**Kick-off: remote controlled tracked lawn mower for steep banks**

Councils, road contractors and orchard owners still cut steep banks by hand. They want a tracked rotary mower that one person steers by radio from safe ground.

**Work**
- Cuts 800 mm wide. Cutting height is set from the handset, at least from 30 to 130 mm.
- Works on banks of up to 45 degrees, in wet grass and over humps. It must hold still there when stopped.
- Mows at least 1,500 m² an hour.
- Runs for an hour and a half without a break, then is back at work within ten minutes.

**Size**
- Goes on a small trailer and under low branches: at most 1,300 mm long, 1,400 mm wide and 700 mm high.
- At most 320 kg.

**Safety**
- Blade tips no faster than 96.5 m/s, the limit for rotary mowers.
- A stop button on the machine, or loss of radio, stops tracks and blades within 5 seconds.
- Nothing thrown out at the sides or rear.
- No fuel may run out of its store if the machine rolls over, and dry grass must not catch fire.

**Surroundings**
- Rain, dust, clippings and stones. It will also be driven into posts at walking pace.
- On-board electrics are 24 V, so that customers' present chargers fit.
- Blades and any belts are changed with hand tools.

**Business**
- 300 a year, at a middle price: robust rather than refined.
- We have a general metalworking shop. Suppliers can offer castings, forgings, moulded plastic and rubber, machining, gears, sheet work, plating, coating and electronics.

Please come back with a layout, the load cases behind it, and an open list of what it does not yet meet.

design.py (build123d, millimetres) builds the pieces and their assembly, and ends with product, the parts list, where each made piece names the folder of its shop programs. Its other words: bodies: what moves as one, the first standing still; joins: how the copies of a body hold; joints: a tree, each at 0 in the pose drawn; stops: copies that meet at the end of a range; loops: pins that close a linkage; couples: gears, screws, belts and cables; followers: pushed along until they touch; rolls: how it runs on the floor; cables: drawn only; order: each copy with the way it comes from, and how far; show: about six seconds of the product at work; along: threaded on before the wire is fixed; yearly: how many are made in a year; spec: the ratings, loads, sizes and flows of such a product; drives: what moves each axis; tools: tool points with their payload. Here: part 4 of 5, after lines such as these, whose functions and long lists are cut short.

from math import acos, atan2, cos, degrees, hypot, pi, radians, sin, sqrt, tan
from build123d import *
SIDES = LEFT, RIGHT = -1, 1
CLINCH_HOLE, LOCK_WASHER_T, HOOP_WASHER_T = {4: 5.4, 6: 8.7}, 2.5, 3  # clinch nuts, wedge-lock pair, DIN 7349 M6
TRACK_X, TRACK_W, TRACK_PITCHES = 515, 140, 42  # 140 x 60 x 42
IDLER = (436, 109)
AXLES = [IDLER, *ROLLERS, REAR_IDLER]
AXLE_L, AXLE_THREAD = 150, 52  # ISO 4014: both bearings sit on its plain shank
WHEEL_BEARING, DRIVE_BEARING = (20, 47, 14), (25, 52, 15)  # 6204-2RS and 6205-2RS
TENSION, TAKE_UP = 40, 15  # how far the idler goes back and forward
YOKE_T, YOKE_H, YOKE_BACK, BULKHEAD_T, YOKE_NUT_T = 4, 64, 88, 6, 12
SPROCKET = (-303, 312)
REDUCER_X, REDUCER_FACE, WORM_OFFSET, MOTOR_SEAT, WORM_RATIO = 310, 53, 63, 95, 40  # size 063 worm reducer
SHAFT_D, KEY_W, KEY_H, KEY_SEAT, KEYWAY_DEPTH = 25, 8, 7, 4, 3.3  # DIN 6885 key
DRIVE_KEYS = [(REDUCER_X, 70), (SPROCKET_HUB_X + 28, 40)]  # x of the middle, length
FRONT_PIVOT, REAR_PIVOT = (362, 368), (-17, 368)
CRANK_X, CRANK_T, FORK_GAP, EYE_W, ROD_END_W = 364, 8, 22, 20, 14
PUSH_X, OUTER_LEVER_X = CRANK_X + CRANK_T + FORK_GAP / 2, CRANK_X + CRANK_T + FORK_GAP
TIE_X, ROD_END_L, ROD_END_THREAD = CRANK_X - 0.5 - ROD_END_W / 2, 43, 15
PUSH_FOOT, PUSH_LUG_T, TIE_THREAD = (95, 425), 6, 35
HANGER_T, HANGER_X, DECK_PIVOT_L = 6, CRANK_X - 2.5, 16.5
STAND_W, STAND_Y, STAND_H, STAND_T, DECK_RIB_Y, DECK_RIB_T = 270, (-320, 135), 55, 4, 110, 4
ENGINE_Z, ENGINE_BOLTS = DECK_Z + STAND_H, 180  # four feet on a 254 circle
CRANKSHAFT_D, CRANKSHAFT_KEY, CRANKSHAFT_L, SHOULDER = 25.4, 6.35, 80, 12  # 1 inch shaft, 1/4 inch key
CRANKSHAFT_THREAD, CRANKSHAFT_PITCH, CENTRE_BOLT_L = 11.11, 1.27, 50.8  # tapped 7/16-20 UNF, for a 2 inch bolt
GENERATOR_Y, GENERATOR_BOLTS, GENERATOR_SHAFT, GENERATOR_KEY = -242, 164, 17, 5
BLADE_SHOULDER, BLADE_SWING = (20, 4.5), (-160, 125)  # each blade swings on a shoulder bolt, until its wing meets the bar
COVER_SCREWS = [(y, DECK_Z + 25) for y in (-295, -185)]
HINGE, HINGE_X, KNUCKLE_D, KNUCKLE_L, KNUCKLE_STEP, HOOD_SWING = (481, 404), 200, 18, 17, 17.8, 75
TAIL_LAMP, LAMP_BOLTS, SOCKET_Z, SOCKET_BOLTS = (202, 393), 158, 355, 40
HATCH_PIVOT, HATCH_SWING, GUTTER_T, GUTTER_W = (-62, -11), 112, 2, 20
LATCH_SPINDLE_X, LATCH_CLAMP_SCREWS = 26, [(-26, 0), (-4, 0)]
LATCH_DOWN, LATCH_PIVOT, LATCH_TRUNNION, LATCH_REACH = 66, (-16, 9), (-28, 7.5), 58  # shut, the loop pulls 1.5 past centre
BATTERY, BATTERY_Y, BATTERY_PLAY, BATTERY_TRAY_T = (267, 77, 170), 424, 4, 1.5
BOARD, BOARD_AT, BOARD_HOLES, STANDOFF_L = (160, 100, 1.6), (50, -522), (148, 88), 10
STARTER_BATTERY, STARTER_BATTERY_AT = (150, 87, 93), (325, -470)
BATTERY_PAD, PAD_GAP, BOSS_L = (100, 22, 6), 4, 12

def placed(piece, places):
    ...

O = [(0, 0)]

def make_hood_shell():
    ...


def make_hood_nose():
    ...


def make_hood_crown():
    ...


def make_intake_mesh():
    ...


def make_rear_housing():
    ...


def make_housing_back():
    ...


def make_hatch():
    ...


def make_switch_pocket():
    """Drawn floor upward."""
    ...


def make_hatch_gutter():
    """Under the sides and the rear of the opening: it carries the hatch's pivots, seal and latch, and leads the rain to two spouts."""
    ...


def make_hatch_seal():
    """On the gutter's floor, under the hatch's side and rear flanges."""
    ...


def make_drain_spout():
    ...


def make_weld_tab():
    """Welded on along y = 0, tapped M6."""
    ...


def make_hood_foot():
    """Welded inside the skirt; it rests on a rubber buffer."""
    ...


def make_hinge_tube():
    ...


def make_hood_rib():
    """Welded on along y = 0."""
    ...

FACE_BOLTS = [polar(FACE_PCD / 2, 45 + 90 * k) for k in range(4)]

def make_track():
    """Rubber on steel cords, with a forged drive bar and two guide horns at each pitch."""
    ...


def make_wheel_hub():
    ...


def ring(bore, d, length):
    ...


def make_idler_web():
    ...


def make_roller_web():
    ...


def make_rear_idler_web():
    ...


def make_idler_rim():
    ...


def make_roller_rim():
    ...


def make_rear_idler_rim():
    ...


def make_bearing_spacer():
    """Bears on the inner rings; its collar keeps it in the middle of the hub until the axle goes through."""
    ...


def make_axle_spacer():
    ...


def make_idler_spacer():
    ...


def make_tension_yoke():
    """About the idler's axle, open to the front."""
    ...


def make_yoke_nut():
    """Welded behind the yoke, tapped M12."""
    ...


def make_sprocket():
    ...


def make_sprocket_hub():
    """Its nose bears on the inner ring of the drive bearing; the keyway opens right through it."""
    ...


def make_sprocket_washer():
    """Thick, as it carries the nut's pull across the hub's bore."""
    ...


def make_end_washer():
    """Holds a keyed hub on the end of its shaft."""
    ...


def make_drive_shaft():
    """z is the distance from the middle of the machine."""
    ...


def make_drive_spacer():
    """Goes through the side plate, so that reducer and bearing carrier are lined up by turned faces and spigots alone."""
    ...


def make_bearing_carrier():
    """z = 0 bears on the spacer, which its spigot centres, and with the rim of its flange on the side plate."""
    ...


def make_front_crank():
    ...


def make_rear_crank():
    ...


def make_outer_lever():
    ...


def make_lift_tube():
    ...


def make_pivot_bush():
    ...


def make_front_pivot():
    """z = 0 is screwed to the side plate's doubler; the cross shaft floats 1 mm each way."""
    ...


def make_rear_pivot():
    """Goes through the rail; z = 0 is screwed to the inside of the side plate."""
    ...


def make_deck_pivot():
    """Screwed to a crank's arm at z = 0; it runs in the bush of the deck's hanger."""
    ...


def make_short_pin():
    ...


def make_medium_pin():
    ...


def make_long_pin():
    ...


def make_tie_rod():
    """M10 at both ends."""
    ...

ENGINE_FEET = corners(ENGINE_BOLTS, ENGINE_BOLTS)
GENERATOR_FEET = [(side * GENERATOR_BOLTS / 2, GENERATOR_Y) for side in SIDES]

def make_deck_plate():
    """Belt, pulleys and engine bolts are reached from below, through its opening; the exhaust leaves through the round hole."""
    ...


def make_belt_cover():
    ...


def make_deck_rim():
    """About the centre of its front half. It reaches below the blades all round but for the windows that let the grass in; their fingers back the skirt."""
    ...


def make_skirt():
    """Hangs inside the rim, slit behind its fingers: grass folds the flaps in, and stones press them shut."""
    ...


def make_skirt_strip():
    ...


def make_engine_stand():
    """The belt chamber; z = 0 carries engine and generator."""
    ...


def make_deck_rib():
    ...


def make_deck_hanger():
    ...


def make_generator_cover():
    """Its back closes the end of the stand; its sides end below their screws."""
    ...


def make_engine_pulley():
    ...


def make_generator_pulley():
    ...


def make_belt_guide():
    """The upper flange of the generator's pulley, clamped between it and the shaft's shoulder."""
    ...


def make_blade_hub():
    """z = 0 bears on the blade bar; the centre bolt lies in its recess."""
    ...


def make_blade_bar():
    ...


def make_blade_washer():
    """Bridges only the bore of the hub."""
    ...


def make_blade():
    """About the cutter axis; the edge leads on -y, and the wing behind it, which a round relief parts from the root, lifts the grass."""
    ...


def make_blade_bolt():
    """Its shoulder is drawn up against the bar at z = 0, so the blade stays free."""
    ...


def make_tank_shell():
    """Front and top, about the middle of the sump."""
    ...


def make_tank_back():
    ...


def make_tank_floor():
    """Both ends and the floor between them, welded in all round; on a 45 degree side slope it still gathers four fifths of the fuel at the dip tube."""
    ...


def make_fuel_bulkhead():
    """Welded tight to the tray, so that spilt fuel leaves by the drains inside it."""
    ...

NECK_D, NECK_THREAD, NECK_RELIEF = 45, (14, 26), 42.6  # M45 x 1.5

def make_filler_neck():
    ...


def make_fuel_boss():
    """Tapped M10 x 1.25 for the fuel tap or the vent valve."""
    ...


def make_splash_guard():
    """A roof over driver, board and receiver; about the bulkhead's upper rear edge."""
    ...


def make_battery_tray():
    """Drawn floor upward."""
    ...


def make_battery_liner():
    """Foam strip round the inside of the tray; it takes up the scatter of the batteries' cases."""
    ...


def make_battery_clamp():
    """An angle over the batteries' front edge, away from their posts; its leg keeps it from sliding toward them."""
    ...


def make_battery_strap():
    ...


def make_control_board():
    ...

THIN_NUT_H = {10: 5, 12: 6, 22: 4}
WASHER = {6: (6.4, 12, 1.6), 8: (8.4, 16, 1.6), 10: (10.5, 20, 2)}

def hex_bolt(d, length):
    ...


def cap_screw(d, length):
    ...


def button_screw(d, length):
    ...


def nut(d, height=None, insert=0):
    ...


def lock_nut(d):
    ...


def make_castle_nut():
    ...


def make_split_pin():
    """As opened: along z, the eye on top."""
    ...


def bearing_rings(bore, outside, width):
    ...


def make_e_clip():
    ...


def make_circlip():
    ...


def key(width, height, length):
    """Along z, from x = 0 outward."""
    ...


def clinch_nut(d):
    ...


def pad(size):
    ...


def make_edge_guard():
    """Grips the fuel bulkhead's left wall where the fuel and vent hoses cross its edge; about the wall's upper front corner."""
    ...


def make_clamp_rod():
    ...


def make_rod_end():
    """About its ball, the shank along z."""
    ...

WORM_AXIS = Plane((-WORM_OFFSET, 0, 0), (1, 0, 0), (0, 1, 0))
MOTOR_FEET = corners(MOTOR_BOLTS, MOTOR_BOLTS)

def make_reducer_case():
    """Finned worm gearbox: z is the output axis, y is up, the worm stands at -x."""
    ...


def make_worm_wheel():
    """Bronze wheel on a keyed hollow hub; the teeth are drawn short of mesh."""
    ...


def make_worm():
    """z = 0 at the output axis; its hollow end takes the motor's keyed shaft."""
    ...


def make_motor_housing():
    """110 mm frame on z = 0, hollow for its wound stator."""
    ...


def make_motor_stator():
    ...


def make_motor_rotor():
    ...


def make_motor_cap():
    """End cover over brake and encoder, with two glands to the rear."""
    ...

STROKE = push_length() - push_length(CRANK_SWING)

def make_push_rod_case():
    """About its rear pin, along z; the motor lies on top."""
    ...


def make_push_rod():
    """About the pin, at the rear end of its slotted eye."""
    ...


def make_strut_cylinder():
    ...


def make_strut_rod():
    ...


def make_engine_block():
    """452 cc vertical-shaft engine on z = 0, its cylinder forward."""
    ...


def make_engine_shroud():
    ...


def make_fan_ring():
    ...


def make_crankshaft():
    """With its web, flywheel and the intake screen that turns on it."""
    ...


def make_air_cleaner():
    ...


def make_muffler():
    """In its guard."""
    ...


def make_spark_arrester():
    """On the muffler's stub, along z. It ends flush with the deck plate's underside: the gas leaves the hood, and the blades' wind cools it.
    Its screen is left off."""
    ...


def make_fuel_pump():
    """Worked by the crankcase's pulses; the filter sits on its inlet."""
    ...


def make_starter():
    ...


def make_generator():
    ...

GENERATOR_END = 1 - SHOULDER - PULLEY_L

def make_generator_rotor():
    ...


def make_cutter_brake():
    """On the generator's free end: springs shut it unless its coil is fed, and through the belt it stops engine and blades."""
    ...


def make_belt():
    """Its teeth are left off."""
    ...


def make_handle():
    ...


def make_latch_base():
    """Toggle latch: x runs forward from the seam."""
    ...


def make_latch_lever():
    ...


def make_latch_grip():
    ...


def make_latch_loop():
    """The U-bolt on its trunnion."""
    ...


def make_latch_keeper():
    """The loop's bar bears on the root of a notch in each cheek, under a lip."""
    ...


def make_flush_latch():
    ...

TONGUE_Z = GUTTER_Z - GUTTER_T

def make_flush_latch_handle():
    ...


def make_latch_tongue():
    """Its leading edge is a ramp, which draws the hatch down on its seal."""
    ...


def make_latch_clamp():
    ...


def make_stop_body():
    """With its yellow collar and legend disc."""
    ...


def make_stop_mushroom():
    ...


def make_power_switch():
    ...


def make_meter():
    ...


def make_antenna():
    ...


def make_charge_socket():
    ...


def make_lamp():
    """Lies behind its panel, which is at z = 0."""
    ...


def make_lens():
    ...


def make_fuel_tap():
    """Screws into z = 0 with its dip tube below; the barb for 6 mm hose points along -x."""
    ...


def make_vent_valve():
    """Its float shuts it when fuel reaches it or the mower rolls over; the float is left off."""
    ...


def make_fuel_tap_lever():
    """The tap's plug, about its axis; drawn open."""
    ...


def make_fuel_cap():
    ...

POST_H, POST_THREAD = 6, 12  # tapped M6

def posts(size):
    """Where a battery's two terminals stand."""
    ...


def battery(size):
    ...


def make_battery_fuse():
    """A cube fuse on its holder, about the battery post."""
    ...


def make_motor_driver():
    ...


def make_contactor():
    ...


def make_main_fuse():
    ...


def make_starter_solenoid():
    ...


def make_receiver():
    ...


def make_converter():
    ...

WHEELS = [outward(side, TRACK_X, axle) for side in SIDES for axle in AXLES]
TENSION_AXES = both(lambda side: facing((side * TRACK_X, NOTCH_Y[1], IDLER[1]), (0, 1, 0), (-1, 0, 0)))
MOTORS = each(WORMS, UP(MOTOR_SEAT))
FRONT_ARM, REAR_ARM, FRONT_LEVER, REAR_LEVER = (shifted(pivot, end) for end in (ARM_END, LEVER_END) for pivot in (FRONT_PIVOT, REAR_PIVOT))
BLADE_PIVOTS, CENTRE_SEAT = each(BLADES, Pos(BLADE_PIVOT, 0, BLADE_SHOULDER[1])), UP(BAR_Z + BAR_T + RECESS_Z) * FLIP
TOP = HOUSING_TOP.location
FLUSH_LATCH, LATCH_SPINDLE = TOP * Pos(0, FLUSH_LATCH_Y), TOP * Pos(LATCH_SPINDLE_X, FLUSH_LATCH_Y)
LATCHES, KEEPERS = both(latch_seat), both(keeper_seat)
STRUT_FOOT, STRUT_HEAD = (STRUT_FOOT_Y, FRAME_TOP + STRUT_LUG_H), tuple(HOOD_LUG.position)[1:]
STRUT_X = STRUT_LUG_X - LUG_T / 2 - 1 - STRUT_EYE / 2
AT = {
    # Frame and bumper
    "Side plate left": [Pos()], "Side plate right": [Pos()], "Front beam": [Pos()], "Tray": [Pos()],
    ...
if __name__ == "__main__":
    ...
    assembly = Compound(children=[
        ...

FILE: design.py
        *placed(make_track(), AT["Track"]),  # Track
        *placed(make_wheel_hub(), AT["Wheel hub"]),  # Wheel hub
        *placed(make_idler_web(), AT["Idler web"]),  # Idler web
        *placed(make_idler_rim(), AT["Idler rim"]),  # Idler rim
        *placed(make_roller_web(), AT["Roller web"]),  # Roller web
        *placed(make_roller_rim(), AT["Roller rim"]),  # Roller rim
        *placed(make_rear_idler_web(), AT["Rear idler web"]),  # Rear idler web
        *placed(make_rear_idler_rim(), AT["Rear idler rim"]),  # Rear idler rim
        *placed(bearing_rings(*WHEEL_BEARING)[1], AT["Wheel bearing outer"]),  # Wheel bearing outer
        *placed(bearing_rings(*WHEEL_BEARING)[0], AT["Wheel bearing inner"]),  # Wheel bearing inner
        *placed(make_bearing_spacer(), AT["Bearing spacer"]),  # Bearing spacer
        *placed(make_axle_spacer(), AT["Axle spacer"]),  # Axle spacer
        *placed(make_idler_spacer(), AT["Idler spacer"]),  # Idler spacer
        *placed(hex_bolt(20, AXLE_L), AT["Axle bolt"]),  # Axle bolt
        *placed(nut(20), AT["Axle nut"]),  # Axle nut
        *placed(nut(20), AT["Axle lock nut"]),  # Axle lock nut
        *placed(make_tension_yoke(), AT["Tension yoke"]),  # Tension yoke
        *placed(make_yoke_nut(), AT["Yoke nut"]),  # Yoke nut
        *placed(hex_bolt(12, 110), AT["Tension screw"]),  # Tension screw
        *placed(nut(12), AT["Thrust nut"]),  # Thrust nut
        *placed(nut(12, THIN_NUT_H[12]), AT["Thrust lock nut"]),  # Thrust lock nut
        *placed(make_reducer_case(), AT["Reducer case"]),  # Reducer case
        *placed(ring(40.04, 68, 15), AT["Reducer bearing"]),  # Reducer bearing
        *placed(ring(38.4, 52, 7), AT["Reducer seal"]),  # Reducer seal
        *placed(make_worm_wheel(), AT["Worm wheel"]),  # Worm wheel
        *placed(make_worm(), AT["Worm"]),  # Worm
        *placed(ring(20.04, 42, 12), AT["Worm foot bearing"]),  # Worm foot bearing
        *placed(ring(30.04, 42, 7), AT["Worm head bearing"]),  # Worm head bearing
        *placed(make_motor_housing(), AT["Motor housing"]),  # Motor housing
        *placed(make_motor_stator(), AT["Motor stator"]),  # Motor stator
        *placed(make_motor_rotor(), AT["Motor rotor"]),  # Motor rotor
        *placed(make_motor_cap(), AT["Motor cap"]),  # Motor cap
        *placed(ring(12.1, 72, 17), AT["Motor brake"]),  # Motor brake
        *placed(ring(12.1, 44, 9), AT["Motor encoder"]),  # Motor encoder
        *placed(cap_screw(8, 20), AT["Motor screw"]),  # Motor screw
        *placed(make_drive_spacer(), AT["Drive spacer"]),  # Drive spacer
        *placed(make_bearing_carrier(), AT["Bearing carrier"]),  # Bearing carrier
        *placed(cap_screw(8, 100), AT["Carrier screw"]),  # Carrier screw
        *placed(cap_screw(8, 30), AT["Flange screw"]),  # Flange screw
        *placed(bearing_rings(*DRIVE_BEARING)[1], AT["Drive bearing outer"]),  # Drive bearing outer
        *placed(bearing_rings(*DRIVE_BEARING)[0], AT["Drive bearing inner"]),  # Drive bearing inner
        *placed(make_circlip(), AT["Circlip"]),  # Circlip
        *placed(make_drive_shaft(), AT["Drive shaft"]),  # Drive shaft
        *placed(make_end_washer(), AT["End washer"]),  # End washer
        *placed(hex_bolt(8, 20), AT["End bolt"]),  # End bolt
        *placed(ring(8.7, 13.5, LOCK_WASHER_T), AT["Lock washer M8"]),  # Lock washer M8
        *placed(key(KEY_W, KEY_H, DRIVE_KEYS[0][1]), AT["Reducer key"]),  # Reducer key
        *placed(key(KEY_W, KEY_H, DRIVE_KEYS[1][1]), AT["Sprocket key"]),  # Sprocket key
        *placed(make_sprocket_hub(), AT["Sprocket hub"]),  # Sprocket hub
        *placed(make_sprocket(), AT["Sprocket"]),  # Sprocket
        *placed(hex_bolt(8, 25), AT["Sprocket bolt"]),  # Sprocket bolt
        *placed(make_sprocket_washer(), AT["Sprocket washer"]),  # Sprocket washer
        *placed(make_castle_nut(), AT["Castle nut"]),  # Castle nut
        *placed(make_split_pin(), AT["Split pin"]),  # Split pin
        AT["Lift tube"][0] * make_lift_tube(),  # Lift tube-1
        *placed(make_front_crank(), AT["Front crank"]),  # Front crank
        *placed(make_outer_lever(), AT["Outer lever"]),  # Outer lever
        *placed(make_rear_crank(), AT["Rear crank"]),  # Rear crank
        *placed(make_pivot_bush(), AT["Pivot bush"]),  # Pivot bush
        *placed(make_front_pivot(), AT["Front pivot"]),  # Front pivot
        *placed(make_rear_pivot(), AT["Rear pivot"]),  # Rear pivot
        *placed(make_deck_pivot(), AT["Deck pivot"]),  # Deck pivot
        *placed(hex_bolt(10, 30), AT["Deck bolt"]),  # Deck bolt
        *placed(ring(*WASHER[10]), AT["Pivot washer"]),  # Pivot washer
        *placed(button_screw(10, 25), AT["Front pivot screw"]),  # Front pivot screw
        *placed(button_screw(10, 20), AT["Pivot screw"]),  # Pivot screw
        *placed(make_short_pin(), AT["Short pin"]),  # Short pin
        *placed(make_medium_pin(), AT["Medium pin"]),  # Medium pin
        *placed(make_long_pin(), AT["Long pin"]),  # Long pin
        *placed(make_e_clip(), AT["E-clip"]),  # E-clip
        *placed(make_tie_rod(), AT["Tie rod"]),  # Tie rod
        *placed(make_rod_end(), AT["Rod end"]),  # Rod end
        *placed(nut(10, THIN_NUT_H[10]), AT["Tie rod nut"]),  # Tie rod nut
        *placed(make_push_rod_case(), AT["Push rod case"]),  # Push rod case
        *placed(make_push_rod(), AT["Push rod"]),  # Push rod
        AT["Deck plate"][0] * make_deck_plate(),  # Deck plate-1
        AT["Deck rim"][0] * make_deck_rim(),  # Deck rim-1
        AT["Engine stand"][0] * make_engine_stand(),  # Engine stand-1
        *placed(make_deck_rib(), AT["Deck rib"]),  # Deck rib
        *placed(make_deck_hanger(), AT["Deck hanger"]),  # Deck hanger
        AT["Skirt"][0] * make_skirt(),  # Skirt-1
        AT["Skirt strip"][0] * make_skirt_strip(),  # Skirt strip-1
        *placed(hex_bolt(6, 20), AT["Skirt bolt"]),  # Skirt bolt
        AT["Engine block"][0] * make_engine_block(),  # Engine block-1
        AT["Engine shroud"][0] * make_engine_shroud(),  # Engine shroud-1
        AT["Crankshaft"][0] * make_crankshaft(),  # Crankshaft-1
        AT["Air cleaner"][0] * make_air_cleaner(),  # Air cleaner-1
        AT["Muffler"][0] * make_muffler(),  # Muffler-1
        AT["Spark arrester"][0] * make_spark_arrester(),  # Spark arrester-1
        AT["Fuel pump"][0] * make_fuel_pump(),  # Fuel pump-1
        AT["Starter"][0] * make_starter(),  # Starter-1
        AT["Fan ring"][0] * make_fan_ring(),  # Fan ring-1
        AT["Crankshaft key"][0] * key(CRANKSHAFT_KEY, CRANKSHAFT_KEY, 58),  # Crankshaft key-1
        AT["Engine pulley"][0] * make_engine_pulley(),  # Engine pulley-1
        AT["Belt"][0] * make_belt(),  # Belt-1
        AT["Generator"][0] * make_generator(),  # Generator-1
        AT["Generator rotor"][0] * make_generator_rotor(),  # Generator rotor-1
        AT["Generator pulley"][0] * make_generator_pulley(),  # Generator pulley-1
        AT["Generator key"][0] * key(GENERATOR_KEY, GENERATOR_KEY, 20),  # Generator key-1
        AT["Belt guide"][0] * make_belt_guide(),  # Belt guide-1
        AT["Cutter brake"][0] * make_cutter_brake(),  # Cutter brake-1
        *placed(ring(10.7, 21, LOCK_WASHER_T), AT["Lock washer M10"]),  # Lock washer M10
        *placed(hex_bolt(10, 25), AT["Engine bolt"]),  # Engine bolt
        *placed(hex_bolt(10, 20), AT["Hub bolt"]),  # Hub bolt
        AT["Belt cover"][0] * make_belt_cover(),  # Belt cover-1
        *placed(clinch_nut(6), AT["Belt cover nut"]),  # Belt cover nut
        *placed(hex_bolt(6, 12), AT["Belt cover bolt"]),  # Belt cover bolt
        AT["Generator cover"][0] * make_generator_cover(),  # Generator cover-1
        *placed(button_screw(4, 8), AT["Cover screw"]),  # Cover screw
        AT["Blade hub"][0] * make_blade_hub(),  # Blade hub-1
        AT["Blade bar"][0] * make_blade_bar(),  # Blade bar-1
        *placed(make_blade(), AT["Blade"]),  # Blade
        *placed(make_blade_bolt(), AT["Blade bolt"]),  # Blade bolt
        *placed(lock_nut(12), AT["Blade nut"]),  # Blade nut
        AT["Blade washer"][0] * make_blade_washer(),  # Blade washer-1
        AT["Centre lock washer"][0] * ring(11.4, 18.5, LOCK_WASHER_T),  # Centre lock washer-1
        AT["Centre bolt"][0] * hex_bolt(CRANKSHAFT_THREAD, CENTRE_BOLT_L),  # Centre bolt-1
        AT["Tank shell"][0] * make_tank_shell(),  # Tank shell-1
        AT["Tank back"][0] * make_tank_back(),  # Tank back-1
        AT["Tank floor"][0] * make_tank_floor(),  # Tank floor-1
        AT["Fuel bulkhead"][0] * make_fuel_bulkhead(),  # Fuel bulkhead-1
        AT["Edge guard"][0] * make_edge_guard(),  # Edge guard-1
        AT["Filler neck"][0] * make_filler_neck(),  # Filler neck-1
        AT["Fuel cap"][0] * make_fuel_cap(),  # Fuel cap-1
        *placed(make_fuel_boss(), AT["Fuel boss"]),  # Fuel boss
        AT["Vent valve"][0] * make_vent_valve(),  # Vent valve-1
        AT["Fuel tap"][0] * make_fuel_tap(),  # Fuel tap-1
        AT["Fuel tap lever"][0] * make_fuel_tap_lever(),  # Fuel tap lever-1
        AT["Splash guard"][0] * make_splash_guard(),  # Splash guard-1
        *placed(hex_bolt(6, 10), AT["Guard screw"]),  # Guard screw
        *placed(make_weld_tab(), AT["Weld tab"]),  # Weld tab
        *placed(hex_bolt(6, 10), AT["Tray screw"]),  # Tray screw
        *placed(ring(6.4, 17, HOOP_WASHER_T), AT["Hoop washer"]),  # Hoop washer
        *placed(cap_screw(6, 35), AT["Hoop screw"]),  # Hoop screw
        AT["Battery fuse"][0] * make_battery_fuse(),  # Battery fuse-1
        AT["Terminal screw"][0] * hex_bolt(6, 12),  # Terminal screw-1
        AT["Battery tray"][0] * make_battery_tray(),  # Battery tray-1
        AT["Battery liner"][0] * make_battery_liner(),  # Battery liner-1
        *placed(battery(BATTERY), AT["Battery"]),  # Battery
        AT["Battery clamp"][0] * make_battery_clamp(),  # Battery clamp-1
        *placed(make_clamp_rod(), AT["Clamp rod"]),  # Clamp rod
        *placed(lock_nut(6), AT["Lock nut M6"]),  # Lock nut M6
        AT["Starter battery"][0] * battery(STARTER_BATTERY),  # Starter battery-1
        AT["Battery pad"][0] * pad(BATTERY_PAD),  # Battery pad-1
        AT["Motor driver"][0] * make_motor_driver(),  # Motor driver-1
        AT["Contactor"][0] * make_contactor(),  # Contactor-1
        AT["Main fuse"][0] * make_main_fuse(),  # Main fuse-1
        AT["Starter solenoid"][0] * make_starter_solenoid(),  # Starter solenoid-1
        AT["Receiver"][0] * make_receiver(),  # Receiver-1
        AT["Converter"][0] * make_converter(),  # Converter-1
        AT["Battery strap"][0] * make_battery_strap(),  # Battery strap-1
        *placed(button_screw(4, 8), AT["Unit screw"]),  # Unit screw
        *placed(clinch_nut(4), AT["Clinch nut"]),  # Clinch nut
        *placed(ring(3, 4.2, STANDOFF_L), AT["Standoff"]),  # Standoff
        AT["Control board"][0] * make_control_board(),  # Control board-1
        *placed(button_screw(3, 6), AT["Board screw"]),  # Board screw
        AT["Rear housing"][0] * make_rear_housing(),  # Rear housing-1
        AT["Housing back"][0] * make_housing_back(),  # Housing back-1
        AT["Hatch"][0] * make_hatch(),  # Hatch-1
        AT["Switch pocket"][0] * make_switch_pocket(),  # Switch pocket-1
        AT["Hatch gutter"][0] * make_hatch_gutter(),  # Hatch gutter-1
        *placed(make_drain_spout(), AT["Drain spout"]),  # Drain spout
        AT["Hatch seal"][0] * make_hatch_seal(),  # Hatch seal-1
        *placed(button_screw(5, 14), AT["Hatch screw"]),  # Hatch screw
        *placed(ring(5.3, 10, 1), AT["Hatch washer"]),  # Hatch washer
        *placed(lock_nut(5), AT["Hatch nut"]),  # Hatch nut
        AT["Stop button"][0] * make_stop_body(),  # Stop button-1
        AT["Stop mushroom"][0] * make_stop_mushroom(),  # Stop mushroom-1
        AT["Power switch"][0] * make_power_switch(),  # Power switch-1
        AT["Meter"][0] * make_meter(),  # Meter-1
        *placed(nut(22, THIN_NUT_H[22]), AT["Panel nut"]),  # Panel nut
        AT["Flush latch"][0] * make_flush_latch(),  # Flush latch-1
        AT["Flush latch handle"][0] * make_flush_latch_handle(),  # Flush latch handle-1
        AT["Latch clamp"][0] * make_latch_clamp(),  # Latch clamp-1
        AT["Latch tongue"][0] * make_latch_tongue(),  # Latch tongue-1
        *placed(button_screw(4, 8), AT["Flush latch screw"]),  # Flush latch screw
        AT["Antenna"][0] * make_antenna(),  # Antenna-1
        AT["Antenna nut"][0] * nut(12, THIN_NUT_H[12]),  # Antenna nut-1
        AT["Charge socket"][0] * make_charge_socket(),  # Charge socket-1
        *placed(make_lamp(), AT["Lamp"]),  # Lamp
        *placed(make_lens(), AT["Tail lens"]),  # Tail lens
        *placed(make_lens(), AT["Head lens"]),  # Head lens
        *placed(ring(*WASHER[6]), AT["Lamp washer"]),  # Lamp washer
        *placed(hex_bolt(6, 12), AT["Lamp bolt"]),  # Lamp bolt
        *placed(make_latch_base(), AT["Latch base"]),  # Latch base
        *placed(make_latch_lever(), AT["Latch lever"]),  # Latch lever
        *placed(make_latch_grip(), AT["Latch grip"]),  # Latch grip
        *placed(make_latch_loop(), AT["Latch loop"]),  # Latch loop
        *placed(make_latch_keeper(), AT["Latch keeper"]),  # Latch keeper
        *placed(button_screw(4, 10), AT["Fitting screw"]),  # Fitting screw
        *placed(lock_nut(4), AT["Lock nut M4"]),  # Lock nut M4
        AT["Hood shell"][0] * make_hood_shell(),  # Hood shell-1
        AT["Hood nose"][0] * make_hood_nose(),  # Hood nose-1
        AT["Hood crown"][0] * make_hood_crown(),  # Hood crown-1
        AT["Intake mesh"][0] * make_intake_mesh(),  # Intake mesh-1
        *placed(make_hood_foot(), AT["Hood foot"]),  # Hood foot
        AT["Hinge tube"][0] * make_hinge_tube(),  # Hinge tube-1
        AT["Hood rib"][0] * make_hood_rib(),  # Hood rib-1
        AT["Handle"][0] * make_handle(),  # Handle-1
        *placed(cap_screw(6, 20), AT["Handle screw"]),  # Handle screw
        AT["Strut cylinder"][0] * make_strut_cylinder(),  # Strut cylinder-1
        AT["Strut rod"][0] * make_strut_rod(),  # Strut rod-1
    ])


# ---------------------------------------------------------------- The product

def all_of(*names):
    return [f"{name}-{k + 1}" for name in names for k in range(len(AT[name]))]


def some(name, *numbers):
    return [f"{name}-{k}" for k in numbers]


def of_side(side, *names):
    """The copies on that side, of pieces that both sides have."""
    return [copy for name in names for k, copy in enumerate(all_of(name)) if (2 * k >= len(AT[name])) == (side == RIGHT)]


def one(side, name):
    return of_side(side, name)[0]


def made(material, finish, *names, **more):
    return {name: {"folder": name.lower().replace(" ", "_"), "material": material, "finish": finish, **more} for name in names}


def unit(name, parts):
    """The parts of one bought unit: name: (finish, material, grams, and its threads if it has any)."""
    return {part: {"bought": name, **dict(zip(("finish", "material", "grams", "threads"), facts))} for part, facts in parts.items()}


def thread(male, d, pitch, spots, start, end, plane=Plane.XY):
    return [{"male": male, "d": d, "pitch": pitch, "from": list(plane.from_local_coords((*p, start))), "to": list(plane.from_local_coords((*p, end)))} for p in spots]


def point(place, x=0, y=0, z=0):
    return list((place * Pos(x, y, z)).position)


def way(place, sign=1):
    """Along the z of a place."""
    return list(Plane(place).z_dir * sign)


def joint(name, on, at, axis, kind="hinge", **more):
    return {"name": name, "type": kind, "on": on, "moves": name, "at": list(at), "axis": list(axis), **more}


def joined(how, copies, *others):
    return [[copy, other, how] for copy in copies for other in others]


def paired(how, copies, others):
    return [[a, b, how] for a, b in zip(copies, others)]


def put(copies, come=None, travel=60, **more):
    return {"put": [copies] if isinstance(copies, str) else copies, **({"from": list(come), "travel": travel} if come else {}), **more}


def axial(copies, travel=60, sign=1):
    """Steps that bring copies in along their own z; those that come the same way share a step."""
    steps = {}
    for copy in copies:
        name, _, k = copy.rpartition("-")
        steps.setdefault(tuple(round(v, 5) + 0 for v in way(AT[name][int(k) - 1], sign)), []).append(copy)
    return [put(group, come, travel) for come, group in steps.items()]


def clipped(pins):
    """Steps that put pins in and push their E-clips on."""
    clips = [CLIPS[pin] for pin in pins]
    return axial(pins, 70) + [put(clip, list(-Plane(AT["E-clip"][int(clip.rpartition("-")[2]) - 1]).x_dir), 20) for clip in clips]


def group(name, steps, come=None, travel=60, **more):
    return [{"group": name, "steps": steps}, put("@" + name, come, travel, **more)]


X, Y, Z, BACK, DOWN = (1, 0, 0), (0, 1, 0), (0, 0, 1), (0, -1, 0), (0, 0, -1)
WORD = {LEFT: "left", RIGHT: "right"}
WHEEL_NAMES = [f"{WORD[side]} {name}" for side in SIDES for name in ("idler", "roller 1", "roller 2", "roller 3", "rear idler")]
WHEEL_KINDS = [(kind, first + per * (side == RIGHT) + k) for side in SIDES for kind, first, per, count in (("Idler", 0, 1, 1), ("Roller", 0, 3, 3), ("Rear idler", 0, 1, 1)) for k in range(count)]
CLIPS = dict(zip(all_of("Short pin", "Medium pin", "Long pin"), all_of("E-clip")))
with_clips = lambda *pins: [copy for pin in pins for copy in (pin, CLIPS[pin])]
pair = lambda name, k: some(name, 2 * k + 1, 2 * k + 2)
webs, rims = (lambda k, part=part: pair(f"{WHEEL_KINDS[k][0]} {part}", WHEEL_KINDS[k][1]) for part in ("web", "rim"))

BLACK, ZINC, GOLD, PLASTIC, STEEL, ALU = "#26272b paint", "zinc steel", "#c79a45 paint", "black plastic", "mild steel S235", "aluminium 6061-T6"
PIECES = {
    **made(STEEL, BLACK, "Side plate left", "Side plate right", "Front beam", "Rear plate", "Tray", "Side rail", "Cross tube", "Roll hoop", "Track beam left", "Track beam right",
           "Beam rib", "Long beam rib", "Tension bulkhead", "Push rod lug", "Strut lug", "Hinge knuckle", "Bumper", "Bumper stub", "Bumper bracket", "Lift tube", "Front crank",
           "Outer lever", "Rear crank", "Deck plate", "Deck rim", "Deck rib", "Deck hanger", "Skirt strip", "Battery clamp", "Battery strap", "Hatch gutter", "Hood foot"),
    **made(STEEL, BLACK, "Fuel boss", threads=thread(False, 10, 1.25, O, -3, BOSS_L)),
    **made(STEEL, BLACK, "Engine stand", threads=[t for side in SIDES for t in thread(False, 4, 0.7, [(y, z - ENGINE_Z) for y, z in COVER_SCREWS], side * STAND_W / 2, side * (STAND_W / 2 - STAND_T), Plane.YZ)]),
    **made(STEEL, BLACK, "Weld tab"), **made(STEEL, BLACK, "Filler neck", threads=thread(True, NECK_D, 1.5, O, *NECK_THREAD)),
    **made("steel DC01", BLACK, "Hood shell", "Hood nose", "Hood crown", "Intake mesh", "Rear housing", "Housing back", "Hatch", "Switch pocket", "Generator cover", "Battery tray", "Tank shell", "Tank back"),
    **made(STEEL, ZINC, "Wheel hub", "Idler web", "Idler rim", "Roller web", "Roller rim", "Rear idler web", "Rear idler rim", "Bearing spacer", "Axle spacer", "Idler spacer",
           "Tension yoke", "Tie rod"), **made(STEEL, ZINC, "Yoke nut", threads=thread(False, 12, 1.75, O, 0, YOKE_NUT_T)),
    **made("structural steel S355", BLACK, "Sprocket", "Blade bar"),
    **made("steel C45", "blackened steel", "Drive shaft", "Sprocket hub", "Blade hub"),
    **made("steel C45", ZINC, "Front pivot", "Rear pivot", "Deck pivot", "Short pin", "Medium pin", "Long pin"),
    **made(ALU, "aluminium", "Engine pulley", "Generator pulley"), **made(ALU, BLACK, "Drive spacer", "Bearing carrier"),
    **made("phosphor bronze", "bronze", "Pivot bush"), **made("wear steel 450 HB", BLACK, "Blade"), **made("rubber NR", "black rubber", "Skirt"),
    **made("FR4", "green", "Control board"), **made("structural steel S355", ZINC, "Sprocket washer", "End washer", "Blade washer"),
    **made(STEEL, BLACK, "Drive doubler", "Pivot doubler", "Front knee", "Rear knee", "Knee bulkhead", "Tube sleeve", "Strut bracket", "Hinge tube", "Hood rib"), **made("steel DC01", BLACK, "Splash guard"),
    **made("steel DC01", ZINC, "Belt guide"), **made(STEEL, BLACK, "Belt cover", "Drain spout"), **made("steel DC01", BLACK, "Tank floor", "Fuel bulkhead"),
    **{name: {"bought": size, "finish": GOLD} for name, size in {
        "Axle nut": "ISO4032 M20", "Axle lock nut": "ISO4032 M20", "Bracket bolt": "ISO4017 M8x20", "Bumper bolt": "ISO4017 M8x60", "Washer M8": "ISO7089 M8", "Lamp bolt": "ISO4017 M6x12",
        "Lamp washer": "ISO7089 M6", "Sprocket bolt": "ISO4017 M8x25", "Skirt bolt": "ISO4017 M6x20", "Tie rod nut": "ISO4035 M10"}.items()},
    **{name: {"bought": size, "finish": ZINC} for name, size in {
        "Front pivot screw": "ISO7380 M10x25", "Pivot screw": "ISO7380 M10x20", "Pivot washer": "ISO7089 M10", "Fitting screw": "ISO7380 M4x10"}.items()},
    **{name: {"bought": size} for name, size in {
        "Lock nut M4": "ISO10511 M4", "Hatch nut": "ISO7040 M5", "Lock nut M6": "ISO7040 M6", "Lock nut M8": "ISO7040 M8", "Blade nut": "ISO7040 M12", "Thrust nut": "ISO4032 M12",
        "Tension screw": "ISO4017 M12x110", "End bolt": "ISO4017 M8x20", "Thrust lock nut": "ISO4035 M12", "Antenna nut": "ISO4035 M12",
        # all bearings are 2RS, sealed on both sides; balls and seals are left off
        "Wheel bearing outer": "BEARING 6204", "Wheel bearing inner": "BEARING 6204", "Drive bearing outer": "BEARING 6205", "Drive bearing inner": "BEARING 6205",
        "Motor screw": "ISO4762 M8x20", "Carrier screw": "ISO4762 M8x100", "Flange screw": "ISO4762 M8x30", "E-clip": "DIN6799 8",
        "Engine bolt": "ISO4017 M10x25", "Deck bolt": "ISO4017 M10x30", "Belt cover bolt": "ISO4017 M6x12", "Belt cover nut": "CLINCH M6", "Cover screw": "ISO7380 M4x8", "Tray screw": "ISO4017 M6x10",
        "Hub bolt": "ISO4017 M10x20", "Guard screw": "ISO4017 M6x10", "Terminal screw": "ISO4017 M6x12", "Clinch nut": "CLINCH M4",
        "Hoop screw": "ISO4762 M6x35", "Handle screw": "ISO4762 M6x20", "Clamp rod": "ROD M6x200", "Unit screw": "ISO7380 M4x8", "Flush latch screw": "ISO7380 M4x8",
        "Standoff": "STANDOFF M3x10", "Board screw": "ISO7380 M3x6", "Hatch screw": "ISO7380 M5x14", "Hatch washer": "NYLON M5", "Hood buffer": "FOOT 20x5"}.items()},
    **unit("rubber track 140 x 60 x 42 with steel cords", {"Track": ("#38393c rubber", "rubber", 10500)}),
    **unit("worm gearbox NMRV063 40:1", {
        "Reducer case": ("black paint", "aluminium", 2900, thread(False, 8, 1.25, MOTOR_FEET, MOTOR_SEAT, MOTOR_SEAT - 12, WORM_AXIS)
                         + [t for side in SIDES for t in thread(False, 8, 1.25, FACE_BOLTS, side * REDUCER_FACE, side * (REDUCER_FACE - 16))]),
        "Worm wheel": ("bronze", "bronze", 1750), "Worm": ("steel", "steel", 600), "Reducer bearing": ("steel", "steel", 190), "Reducer seal": ("black rubber", "rubber NBR", 12),
        "Worm foot bearing": ("steel", "steel", 70), "Worm head bearing": ("steel", "steel", 30)}),
    **unit("brushless motor 24 V 1000 W 3000 rpm 3.2 N m with 4 N m brake and encoder", {
        "Motor housing": ("black paint", "aluminium", 1300), "Motor stator": ("copper", "steel", 1900), "Motor rotor": ("steel", "steel", 1450), "Motor cap": ("black paint", "aluminium", 120),
        "Motor brake": ("steel", "steel", 450), "Motor encoder": (PLASTIC, "ABS", 30)}),
    **unit("linear actuator 24 V 3000 N 5 mm/s, 60 mm stroke, self-locking, with limit switches and slotted eye", {
        "Push rod case": ("aluminium", "aluminium", 950), "Push rod": ("stainless steel", "stainless steel", 240)}),
    **unit("petrol engine 452 cc 16 hp, vertical shaft, governor sealed at 2250 rpm without load, with electric start, fuel pump, fuel cut-off solenoid 24 V and spark arrester", {
        "Engine block": ("aluminium", "aluminium", 16500, thread(False, 10, 1.5, ENGINE_FEET, 0, 26)),
        "Crankshaft": ("dark grey paint", "steel", 10500, thread(False, CRANKSHAFT_THREAD, CRANKSHAFT_PITCH, O, -CRANKSHAFT_L, 36 - CRANKSHAFT_L)),
        "Engine shroud": (PLASTIC, "PP", 1100), "Fan ring": ("#d0281e plastic", "PP", 50), "Air cleaner": (PLASTIC, "PP", 650), "Muffler": ("dark grey paint", "steel", 2200), "Starter": ("black paint", "steel", 2000),
        "Spark arrester": ("stainless steel", "stainless steel", 160), "Fuel pump": (PLASTIC, "acetal", 90)}),
    **unit("generator 28 V 1500 W with rectifier, regulator and spring-applied brake 8 N m 24 V", {
        "Cutter brake": ("black paint", "steel", 1300),
        "Generator": ("aluminium", "aluminium", 3000, thread(False, 10, 1.5, [(x, 0) for x, _ in GENERATOR_FEET], 0, 22)),
        "Generator rotor": ("steel", "steel", 2000, thread(False, 8, 1.25, O, GENERATOR_END, GENERATOR_END + 22))}),
    **unit("toothed belt HTD 776-8M-20", {"Belt": ("black rubber", "rubber", 85)}),
    **unit("mower blade shoulder bolt M12 x 25, grade 10.9, shoulder 20 x 4.5", {"Blade bolt": (ZINC, "steel", 60, thread(True, 12, 1.75, O, -25, 0))}),
    **unit("hexagon bolt 7/16-20 UNF x 2 inch, grade 8", {"Centre bolt": (GOLD, "steel", 48, thread(True, CRANKSHAFT_THREAD, CRANKSHAFT_PITCH, O, -CENTRE_BOLT_L, 0))}),
    **unit("wedge-lock washer DIN 25201 7/16 inch", {"Centre lock washer": (ZINC, "steel", 3)}),
    **unit("rod end SI10 M10", {"Rod end": (ZINC, "steel", 65, thread(False, 10, 1.5, O, ROD_END_L, ROD_END_L - 20))}),
    **unit("hexagon bolt ISO 4014 M20 x 150", {"Axle bolt": (GOLD, "steel", 430, thread(True, 20, 2.5, O, -AXLE_L, AXLE_THREAD - AXLE_L))}),
    **unit("castle nut DIN 935 M16 x 1.5", {"Castle nut": (GOLD, "steel", 38, thread(False, 16, 1.5, O, 0, 13))}),
    "Split pin": {"bought": "split pin ISO 1234 4 x 32", "finish": ZINC, "material": "steel", "grams": 3, "set": True},
    **unit("circlip DIN 472 52 x 2", {"Circlip": ("blackened steel", "spring steel", 8)}),
    **unit("parallel key DIN 6885 A 8 x 7 x 70", {"Reducer key": ("steel", "steel", 30)}), **unit("parallel key DIN 6885 A 8 x 7 x 40", {"Sprocket key": ("steel", "steel", 17)}),
    **unit("parallel key 6.35 x 6.35 x 58", {"Crankshaft key": ("steel", "steel", 18)}), **unit("parallel key DIN 6885 A 5 x 5 x 20", {"Generator key": ("steel", "steel", 4)}),
    **unit("wedge-lock washer DIN 25201 M8", {"Lock washer M8": (ZINC, "steel", 2)}), **unit("wide wedge-lock washer DIN 25201 M10", {"Lock washer M10": (ZINC, "steel", 5)}),
    **unit("thick washer DIN 7349 M6", {"Hoop washer": (ZINC, "steel", 5)}), **unit("cable bush for square tube 50 x 2", {"Rail bush": (PLASTIC, "TPE", 5)}),
    **unit("grommet for a 12 mm hole", {"Grommet": ("black rubber", "rubber EPDM", 1)}), **unit("grommet for a 12 mm hole, bore 8", {"Vent grommet": ("black rubber", "rubber NBR", 1)}),
    **unit("push-on edge guard for 1 to 1.5 mm sheet, 100 long", {"Edge guard": ("black rubber", "rubber NBR", 4)}),
    **unit("self-adhesive closed-cell EPDM sponge strip 10 x 4, 25 kPa at 25%", {"Hatch seal": ("black rubber", "foam", 6)}), **unit("self-adhesive foam strip 22 x 6", {"Battery pad": ("black rubber", "foam", 2)}),
    **unit("self-adhesive foam strip 22 x 6, 1250 long", {"Battery liner": ("black rubber", "foam", 22)}),
    **unit("fuel tap M10 x 1.25 with dip tube, strainer and NBR sealing washer", {"Fuel tap": (ZINC, "zinc", 80, thread(True, 10, 1.25, O, -11, 0)), "Fuel tap lever": (PLASTIC, "acetal", 4)}),
    **unit("roll-over vent valve M10 x 1.25 with NBR sealing washer", {"Vent valve": ("brass", "brass", 40, thread(True, 10, 1.25, O, -11, 0))}),
    **unit("battery terminal fuse 200 A with holder", {"Battery fuse": (PLASTIC, "PA6", 45)}),
    **unit("gas strut 250 N, 90 mm stroke", {"Strut cylinder": ("black paint", "steel", 130), "Strut rod": ("chrome", "steel", 70)}),
    **unit("lead battery 12 V 32 Ah", {"Battery": (PLASTIC, "ABS", 9600, thread(False, 6, 1, posts(BATTERY), BATTERY[2] + POST_H, BATTERY[2] + POST_H - POST_THREAD))}),
    **unit("lead starter battery YTZ10S 12 V 8.6 Ah, 190 A cranking", {"Starter battery": (PLASTIC, "ABS", 3200)}),
    **unit("two-channel brushless driver 24 V 2 x 120 A, set to 80 A", {"Motor driver": ("black paint", "aluminium", 1100)}), **unit("contactor 200 A, 24 V coil", {"Contactor": (PLASTIC, "PA6", 330)}),
    **unit("fuse box with a 175 A main fuse and a 20 A control fuse", {"Main fuse": (PLASTIC, "PA6", 90)}), **unit("starter solenoid 150 A, 24 V coil", {"Starter solenoid": (GOLD, "steel", 190)}),
    **unit("radio receiver 2.4 GHz, S.BUS, 5 V", {"Receiver": (PLASTIC, "ABS", 20)}), **unit("converter 24 V to 13.8 V 3 A, for charging the starter battery", {"Converter": ("aluminium", "aluminium", 240)}),
    **unit("puck antenna 2.4 GHz", {"Antenna": (PLASTIC, "ASA", 45, thread(True, 12, 1.75, O, -14, 0))}),
    **unit("emergency stop button 22 mm, twist release, 2 NC 10 A", {"Stop button": ("#f0d818 plastic", "PA6", 45, thread(True, 22, 1, O, -14, 0)), "Stop mushroom": ("#e0302c plastic", "PA6", 15)}),
    **unit("power switch 22 mm 24 V 15 A", {"Power switch": ("chrome", "zinc", 50, thread(True, 22, 1, O, -12, 0))}),
    **unit("panel nut M22 x 1", {"Panel nut": (ZINC, "brass", 6, thread(False, 22, 1, O, 0, THIN_NUT_H[22]))}),
    **unit("snap-in battery meter 24 V", {"Meter": (PLASTIC, "ABS", 25)}), **unit("charging socket 24 V 10 A with cap", {"Charge socket": (PLASTIC, "PA6", 25)}),
    **unit("LED lamp 24 V 9 W", {"Lamp": ("black paint", "aluminium", 210, thread(False, 6, 1, [(side * LAMP_BOLTS / 2, 0) for side in SIDES], 0, -10)),
                                 "Tail lens": ("#1a1012 plastic", "PC", 22), "Head lens": ("#e8ecf0 plastic", "PC", 22)}),
    **unit("flush latch 88 x 28", {"Flush latch": ("#c8cacd paint", "zinc", 90, thread(False, 4, 0.7, LATCH_CLAMP_SCREWS, -14, -4)),
                                   "Flush latch handle": ("#d8dadd paint", "zinc", 35, thread(False, 4, 0.7, [(LATCH_SPINDLE_X, 0)], TONGUE_Z - 2.5, TONGUE_Z + 9))}),
    **unit("fixing clamp of the flush latch", {"Latch clamp": (ZINC, "steel", 22)}), **unit("cam tongue 25 mm", {"Latch tongue": (ZINC, "steel", 11)}),
    **unit("toggle latch with U-bolt, 1600 N", {"Latch base": (ZINC, "steel", 22), "Latch lever": (ZINC, "steel", 18), "Latch grip": ("#e8402c plastic", "PVC", 5), "Latch loop": (ZINC, "steel", 20)}),
    **unit("keeper of the toggle latch", {"Latch keeper": (ZINC, "steel", 9)}), **unit("bridge handle 120 mm", {"Handle": (PLASTIC, "PA6", 45)}),
    **unit("unvented fuel cap M45 x 1.5 with NBR gasket", {"Fuel cap": (PLASTIC, "PA6", 25, thread(False, NECK_D, 1.5, O, *NECK_THREAD))}),
}

ENGINE_PARTS = all_of("Engine block", "Engine shroud", "Fan ring", "Air cleaner", "Muffler", "Spark arrester", "Fuel pump", "Starter")
REDUCER_PARTS = ("Reducer case", "Reducer bearing", "Reducer seal", "Worm wheel", "Worm", "Worm foot bearing", "Worm head bearing")
MOTOR_PARTS = ("Motor housing", "Motor stator", "Motor rotor", "Motor cap", "Motor brake", "Motor encoder")
SPROCKET_LOCKS = {LEFT: some("Lock washer M8", *range(4, 9)), RIGHT: some("Lock washer M8", *range(9, 14))}
STAND_LOCKS, HUB_LOCKS, PIVOT_LOCKS = (some("Lock washer M10", *range(*span)) for span in ((1, 7), (7, 11), (11, 15)))
SKIRT_NUTS, CLAMP_NUTS, HANDLE_NUTS = (some("Lock nut M6", *range(*span)) for span in ((1, 6), (6, 10), (10, 12)))

HANGER_BUSHES = some("Pivot bush", 5, 6, 7, 8)
deck_pivot = lambda k: [f"Deck pivot-{k}", PIVOT_LOCKS[k - 1], f"Deck bolt-{k}"]
BODIES = {
    "frame": ["Side plate left-1"],
    "lift shaft": all_of("Lift tube", "Front crank", "Outer lever") + some("Pivot bush", 1, 2) + with_clips(*some("Long pin", 1, 2)) + deck_pivot(1) + deck_pivot(2),
    "deck": ENGINE_PARTS + SKIRT_NUTS + STAND_LOCKS + HANGER_BUSHES + all_of(
        "Deck plate", "Deck rim", "Engine stand", "Deck rib", "Deck hanger", "Skirt", "Skirt strip", "Skirt bolt", "Generator", "Cutter brake", "Engine bolt",
        "Generator cover", "Cover screw", "Belt", "Belt cover", "Belt cover nut", "Belt cover bolt"),
    "cutter": all_of("Crankshaft", "Crankshaft key", "Engine pulley", "Blade hub", "Blade bar", "Blade bolt", "Blade nut", "Blade washer", "Centre lock washer", "Centre bolt", "Hub bolt") + HUB_LOCKS,
    "blade 1": ["Blade-1"], "blade 2": ["Blade-2"],
    "generator": all_of("Generator rotor", "Generator key", "Generator pulley", "Belt guide") + ["End washer-3", "Lock washer M8-3", "End bolt-3"],
    "hood": all_of("Hood shell", "Hood nose", "Hood crown", "Intake mesh", "Hood foot", "Handle", "Handle screw", "Latch keeper", "Head lens", "Strut lug", "Hinge tube", "Hood rib") + some("Hinge knuckle", 5, 6) + with_clips("Short pin-2")
            + HANDLE_NUTS + some("Lamp", 3, 4) + [copy for name in ("Lamp washer", "Lamp bolt", "Fitting screw", "Lock nut M4") for copy in some(name, 5, 6, 7, 8)],
    "strut rod": ["Strut rod-1"], "strut cylinder": ["Strut cylinder-1"],
    "hatch": all_of("Hatch", "Switch pocket", "Stop button", "Power switch", "Meter", "Panel nut", "Flush latch", "Latch clamp") + some("Flush latch screw", 1, 2),
    "stop button": ["Stop mushroom-1"], "fuel tap": ["Fuel tap lever-1"],
    "hatch latch": ["Flush latch handle-1", "Latch tongue-1", "Flush latch screw-3"],
}
BODIES.update({name: [f"Wheel hub-{k + 1}", *webs(k), *rims(k), *pair("Wheel bearing outer", k)] for k, name in enumerate(WHEEL_NAMES)})
JOINTS = [
    joint("lift shaft", "frame", (0, *FRONT_PIVOT), X),
    joint("deck", "lift shaft", (0, *FRONT_ARM), X),
    joint("cutter", "deck", (0, 0, ENGINE_Z), DOWN),
    *[joint(f"blade {k + 1}", "cutter", point(pivot), Z, range=list(BLADE_SWING), holds_by="load") for k, pivot in enumerate(BLADE_PIVOTS)],
    joint("generator", "deck", (0, GENERATOR_Y, ENGINE_Z), DOWN),
    joint("hood", "frame", (0, *HINGE), (-1, 0, 0), range=[0, HOOD_SWING], after={"left latch": 90, "right latch": 90}, holds_by=["Strut cylinder-1", "Strut rod-1"]),
    joint("strut rod", "frame", (STRUT_X, *STRUT_FOOT), X),
    joint("strut cylinder", "strut rod", (STRUT_X, *STRUT_FOOT), way(AT["Strut rod"][0]), "slide"),
    joint("hatch", "frame", point(TOP, 0, *HATCH_PIVOT), (-1, 0, 0), range=[0, HATCH_SWING], after={"hatch latch": 90}, holds_by="hand"),
    joint("hatch latch", "hatch", point(LATCH_SPINDLE), way(TOP, -1), range=[0, 90], holds_by=["Flush latch-1", "Flush latch handle-1"]),
    joint("stop button", "hatch", point(AT["Stop button"][0]), way(TOP, -1), "slide", range=[0, 4], holds_by=["Stop button-1", "Stop mushroom-1"]),
    joint("fuel tap", "frame", point(AT["Fuel tap lever"][0]), BACK, range=[0, 90], holds_by=["Fuel tap-1", "Fuel tap lever-1"]),
]
LOOPS = [{"between": ["strut cylinder", "hood"], "at": [STRUT_X, *STRUT_HEAD], "axis": X}]
FOLLOWERS = []
COUPLES = [{"follows": "generator", "drive": "cutter", "between": ["Generator pulley-1", "Engine pulley-1"], "belt": "Belt-1"}]
# The governor is sealed at 2250 rpm without load: at 2300 the tips run at 96 m/s, the limit for rotary mowers. There is no clutch; the brake gives 16 N m at the crankshaft and stops it in under 3 s
DRIVES = [{"joint": "cutter", "by": ["Engine block-1", "Crankshaft-1"], "rated": 28, "peak": 31, "speed": 13500, "brake": True}]
STOPS = [{"joint": "hood", "at": 0, "between": ["Hood foot-1", "Hood buffer-1"]}, {"joint": "hatch", "at": 0, "between": ["Hatch-1", "Hatch seal-1"]},
         {"joint": "hatch", "at": HATCH_SWING, "between": ["Hatch-1", "Rear housing-1"]}]

# Welds are MIG fillets; the sheet seams of hood and housing are dressed flush, and the mesh is spot welded.
# Axle nuts (120 N m) and screws without a lock washer or lock nut get medium thread lock, and the board a conformal coat.
# The engine stand, the ribs and the doublers are stitch welded; grommets snap in, and buffers, foam strips and seal are self-adhesive.
JOINS = [
    *joined("weld", all_of("Front beam", "Rear plate", "Cross tube", "Tray"), "Side plate left-1", "Side plate right-1"), *joined("weld", ["Tray-1"], "Rear plate-1", "Cross tube-1"),
    *joined("weld", all_of("Side rail"), "Roll hoop-1"), *paired("weld", all_of("Push rod lug"), all_of("Side rail")), *joined("weld", all_of("Bumper stub"), "Bumper-1"),
    *joined("weld", ["Strut bracket-1", "Battery tray-1", *some("Hinge knuckle", 1, 2, 3, 4)], "Front beam-1"), *paired("glue", all_of("Hood buffer"), all_of("Side rail")),
    *joined("weld", all_of("Front crank", "Outer lever"), "Lift tube-1"), *paired("press", all_of("Pivot bush"), all_of("Outer lever", "Rear crank", "Deck hanger", "Deck hanger")),
    *joined("weld", all_of("Deck rim", "Engine stand", "Deck hanger", "Deck rib"), "Deck plate-1"), *joined("weld", all_of("Deck rib"), "Engine stand-1"),
    *joined("weld", all_of("Tank back", "Tank floor", "Filler neck", "Fuel boss") + some("Weld tab", 3, 4), "Tank shell-1"), *joined("weld", ["Tank floor-1", *some("Weld tab", 1, 2)], "Tank back-1"),
    *joined("weld", ["Tray-1", *some("Weld tab", 9, 10)], "Fuel bulkhead-1"), ["Hinge tube-1", "Hood nose-1", "weld"], ["Hood rib-1", "Hood crown-1", "weld"], ["Edge guard-1", "Fuel bulkhead-1", "clamp"],
    *joined("weld", pair("Tube sleeve", 0), "Roll hoop-1"), *joined("weld", pair("Tube sleeve", 1), "Bumper stub-1"), *joined("weld", pair("Tube sleeve", 2), "Bumper stub-2"),
    *joined("press", all_of("Belt cover nut"), "Deck plate-1"), ["Grommet-1", "Front beam-1", "snap"], ["Vent grommet-1", "Tray-1", "snap"], ["Hatch seal-1", "Hatch gutter-1", "glue"], ["Battery pad-1", "Battery strap-1", "glue"], ["Battery liner-1", "Battery tray-1", "glue"],
    *joined("weld", all_of("Housing back", "Hatch gutter") + some("Weld tab", 7, 8), "Rear housing-1"), *joined("weld", some("Weld tab", 5, 6), "Housing back-1"),
    *joined("weld", all_of("Drain spout"), "Hatch gutter-1"), ["Switch pocket-1", "Hatch-1", "weld"], ["Meter-1", "Switch pocket-1", "snap"],
    *joined("weld", ["Hood nose-1", "Hood crown-1", "Strut lug-1", *all_of("Hood foot")], "Hood shell-1"), *joined("weld", some("Hinge knuckle", 5, 6), "Hood nose-1"), ["Intake mesh-1", "Hood crown-1", "weld"],
    *joined("press", all_of("Standoff", "Clinch nut"), "Tray-1"), *[[clip, pin, "snap"] for pin, clip in CLIPS.items()],
    *paired("snap", all_of("Circlip"), all_of("Bearing carrier")), *paired("press", all_of("Drive bearing outer"), all_of("Bearing carrier")),
    *paired("press", all_of("Drive bearing inner"), all_of("Drive shaft")), *paired("weld", all_of("Yoke nut"), all_of("Tension yoke")),
]
for k in range(len(WHEELS)):
    JOINS += joined("weld", webs(k), f"Wheel hub-{k + 1}") + paired("weld", rims(k), webs(k)) + joined("press", pair("Wheel bearing outer", k), f"Wheel hub-{k + 1}")

for side, word in WORD.items():
    n, first, beam, plate = 1 + (side == RIGHT), 5 * (side == RIGHT), f"Track beam {word}-1", f"Side plate {word}-1"
    BODIES.update({
        f"{word} sprocket": some("End washer", n) + some("End bolt", n) + some("Lock washer M8", n) + SPROCKET_LOCKS[side] + of_side(side, "Drive shaft", "Reducer key", "Sprocket key", "Sprocket hub", "Sprocket", "Sprocket bolt", "Sprocket washer", "Castle nut", "Split pin", "Worm wheel", "Drive bearing inner"),
        f"{word} rotor": of_side(side, "Motor rotor", "Worm"),
        f"{word} tensioner": of_side(side, "Tension yoke", "Yoke nut", "Idler spacer") + pair("Wheel bearing inner", first) + [f"{name}-{first + 1}" for name in ("Bearing spacer", "Axle bolt", "Axle nut", "Axle lock nut")],
        f"{word} tension screw": of_side(side, "Tension screw", "Thrust nut", "Thrust lock nut"),
        f"{word} rear crank": [one(side, "Rear crank"), f"Pivot bush-{n + 2}", *with_clips(f"Medium pin-{n}"), *deck_pivot(n + 2)],
        f"{word} tie rod": of_side(side, "Tie rod", "Rod end", "Tie rod nut"),
        f"{word} push rod case": of_side(side, "Push rod case"), f"{word} lift": of_side(side, "Push rod"),
        f"{word} latch": of_side(side, "Latch lever", "Latch grip"), f"{word} latch loop": of_side(side, "Latch loop")})
    latch, across = LATCHES[n - 1], Plane(LATCHES[n - 1]).y_dir
    JOINTS += [
        joint(f"{word} sprocket", "frame", (side * TRACK_X, *SPROCKET), (-1, 0, 0)),
        joint(f"{word} rotor", "frame", point(MOTORS[n - 1]), Z),
        # The slot goes TAKE_UP further forward, for a track that has stretched; in work the axle nut's clamp holds the setting
        joint(f"{word} tension screw", "frame", point(TENSION_AXES[n - 1]), BACK, range=[-360 * TENSION / 1.75, 0], holds_by=of_side(side, "Thrust nut", "Tension bulkhead")),
        joint(f"{word} tensioner", "frame", (side * TRACK_X, *IDLER), Y, "slide"),
        *[joint(WHEEL_NAMES[first + k], "frame" if k else f"{word} tensioner", (side * TRACK_X, *axle), (-1, 0, 0)) for k, axle in enumerate(AXLES)],
        joint(f"{word} rear crank", "frame", (side * CRANK_X, *REAR_PIVOT), X),
        joint(f"{word} tie rod", "lift shaft", (side * TIE_X, *FRONT_LEVER), X),
        joint(f"{word} push rod case", "frame", (side * PUSH_X, *PUSH_FOOT), X),
        joint(f"{word} lift", f"{word} push rod case", (side * PUSH_X, *PUSH_FOOT), way(AT["Push rod"][n - 1]), "slide", range=[-STROKE, 0]),
        # Lifting the lever pushes the loop out of the keeper's notch; the loop then lies on whatever is under it
        joint(f"{word} latch", "frame", point(latch, LATCH_PIVOT[0], 0, LATCH_PIVOT[1]), across, range=[0, 90], holds_by=of_side(side, "Latch base", "Latch lever")),
        joint(f"{word} latch loop", f"{word} latch", point(latch, LATCH_TRUNNION[0], 0, LATCH_TRUNNION[1]), -across, range=[0, 180])]
    FOLLOWERS += [{"joint": f"{word} latch loop", "between": [*of_side(side, "Latch loop", "Latch keeper"), "Hood shell-1", "Rear housing-1"], "toward": -1}]
    LOOPS += [{"between": [a, b], "at": [side * x, *spot], "axis": X} for a, b, x, spot in (
        (f"{word} lift", "lift shaft", PUSH_X, FRONT_LEVER), (f"{word} tie rod", f"{word} rear crank", TIE_X, REAR_LEVER), ("deck", f"{word} rear crank", HANGER_X, REAR_ARM))]
    COUPLES += [{"follows": f"{word} rotor", "drive": f"{word} sprocket", "ratio": WORM_RATIO, "between": of_side(side, "Worm", "Worm wheel"), "unit": True},
                {"follows": f"{word} tensioner", "drive": f"{word} tension screw", "ratio": 1.75 / 360, "between": of_side(side, "Yoke nut", "Tension screw")},
                *[{"follows": WHEEL_NAMES[k], "drive": f"{word} sprocket", "between": [rims(k)[0], one(side, "Sprocket")], "belt": one(side, "Track")} for k in range(first, first + 5)]]
    # 3.2 N m at 50 A and 3000 rpm, and 80 A at the driver's limit, through 40:1 at 73%. With rolling losses, 93 N m climb 38 degrees and 45 degrees ask 103 N m.
    # The speed is that at the rated torque, 2.7 km/h; on the flat, with the generator's 28 V, it is 3.6 km/h.
    DRIVES += [{"joint": f"{word} sprocket", "by": of_side(side, "Motor stator", "Motor rotor"), "rated": 93, "peak": 149, "speed": 450, "brake": True},
               {"joint": f"{word} lift", "by": of_side(side, "Push rod case", "Push rod"), "rated": 3000, "peak": 3600, "speed": 5}]
    JOINS += joined("weld", [one(side, "Drive doubler")], one(side, "Side rail")) + joined("press", of_side(side, "Rail bush"), one(side, "Side rail"))
    JOINS += joined("weld", [beam, *of_side(side, "Side rail", "Drive doubler", "Pivot doubler")], plate) + joined("weld", of_side(side, "Beam rib", "Long beam rib", "Tension bulkhead", "Knee bulkhead"), beam)
    JOINS += joined("weld", [one(side, "Front knee")], plate, beam, "Front beam-1") + joined("weld", [one(side, "Rear knee")], plate, beam, "Cross tube-1")
    JOINS += joined("weld", of_side(side, "Deck rib"), one(side, "Deck hanger"))


def wheel_steps(k):
    """Weld a wheel, press its bearings in, and bolt it into the beam."""
    spacers = pair("Axle spacer", k - k // 5 - 1) if k % 5 else pair("Idler spacer", k // 5)
    bearings = [put([outer, inner], way(WHEELS[k], sign), 30) for sign, outer, inner in zip((1, -1), pair("Wheel bearing outer", k), pair("Wheel bearing inner", k))]
    steps = [put(f"Wheel hub-{k + 1}"), *axial(webs(k)), *axial(rims(k)), bearings[1], *axial([f"Bearing spacer-{k + 1}"], 90), bearings[0], *axial(spacers, 20)]
    return group(WHEEL_NAMES[k], steps, DOWN if k % 5 else Y, 170) + axial([f"Axle bolt-{k + 1}"], 160) + axial([f"Axle nut-{k + 1}"], 45) + axial([f"Axle lock nut-{k + 1}"], 30)
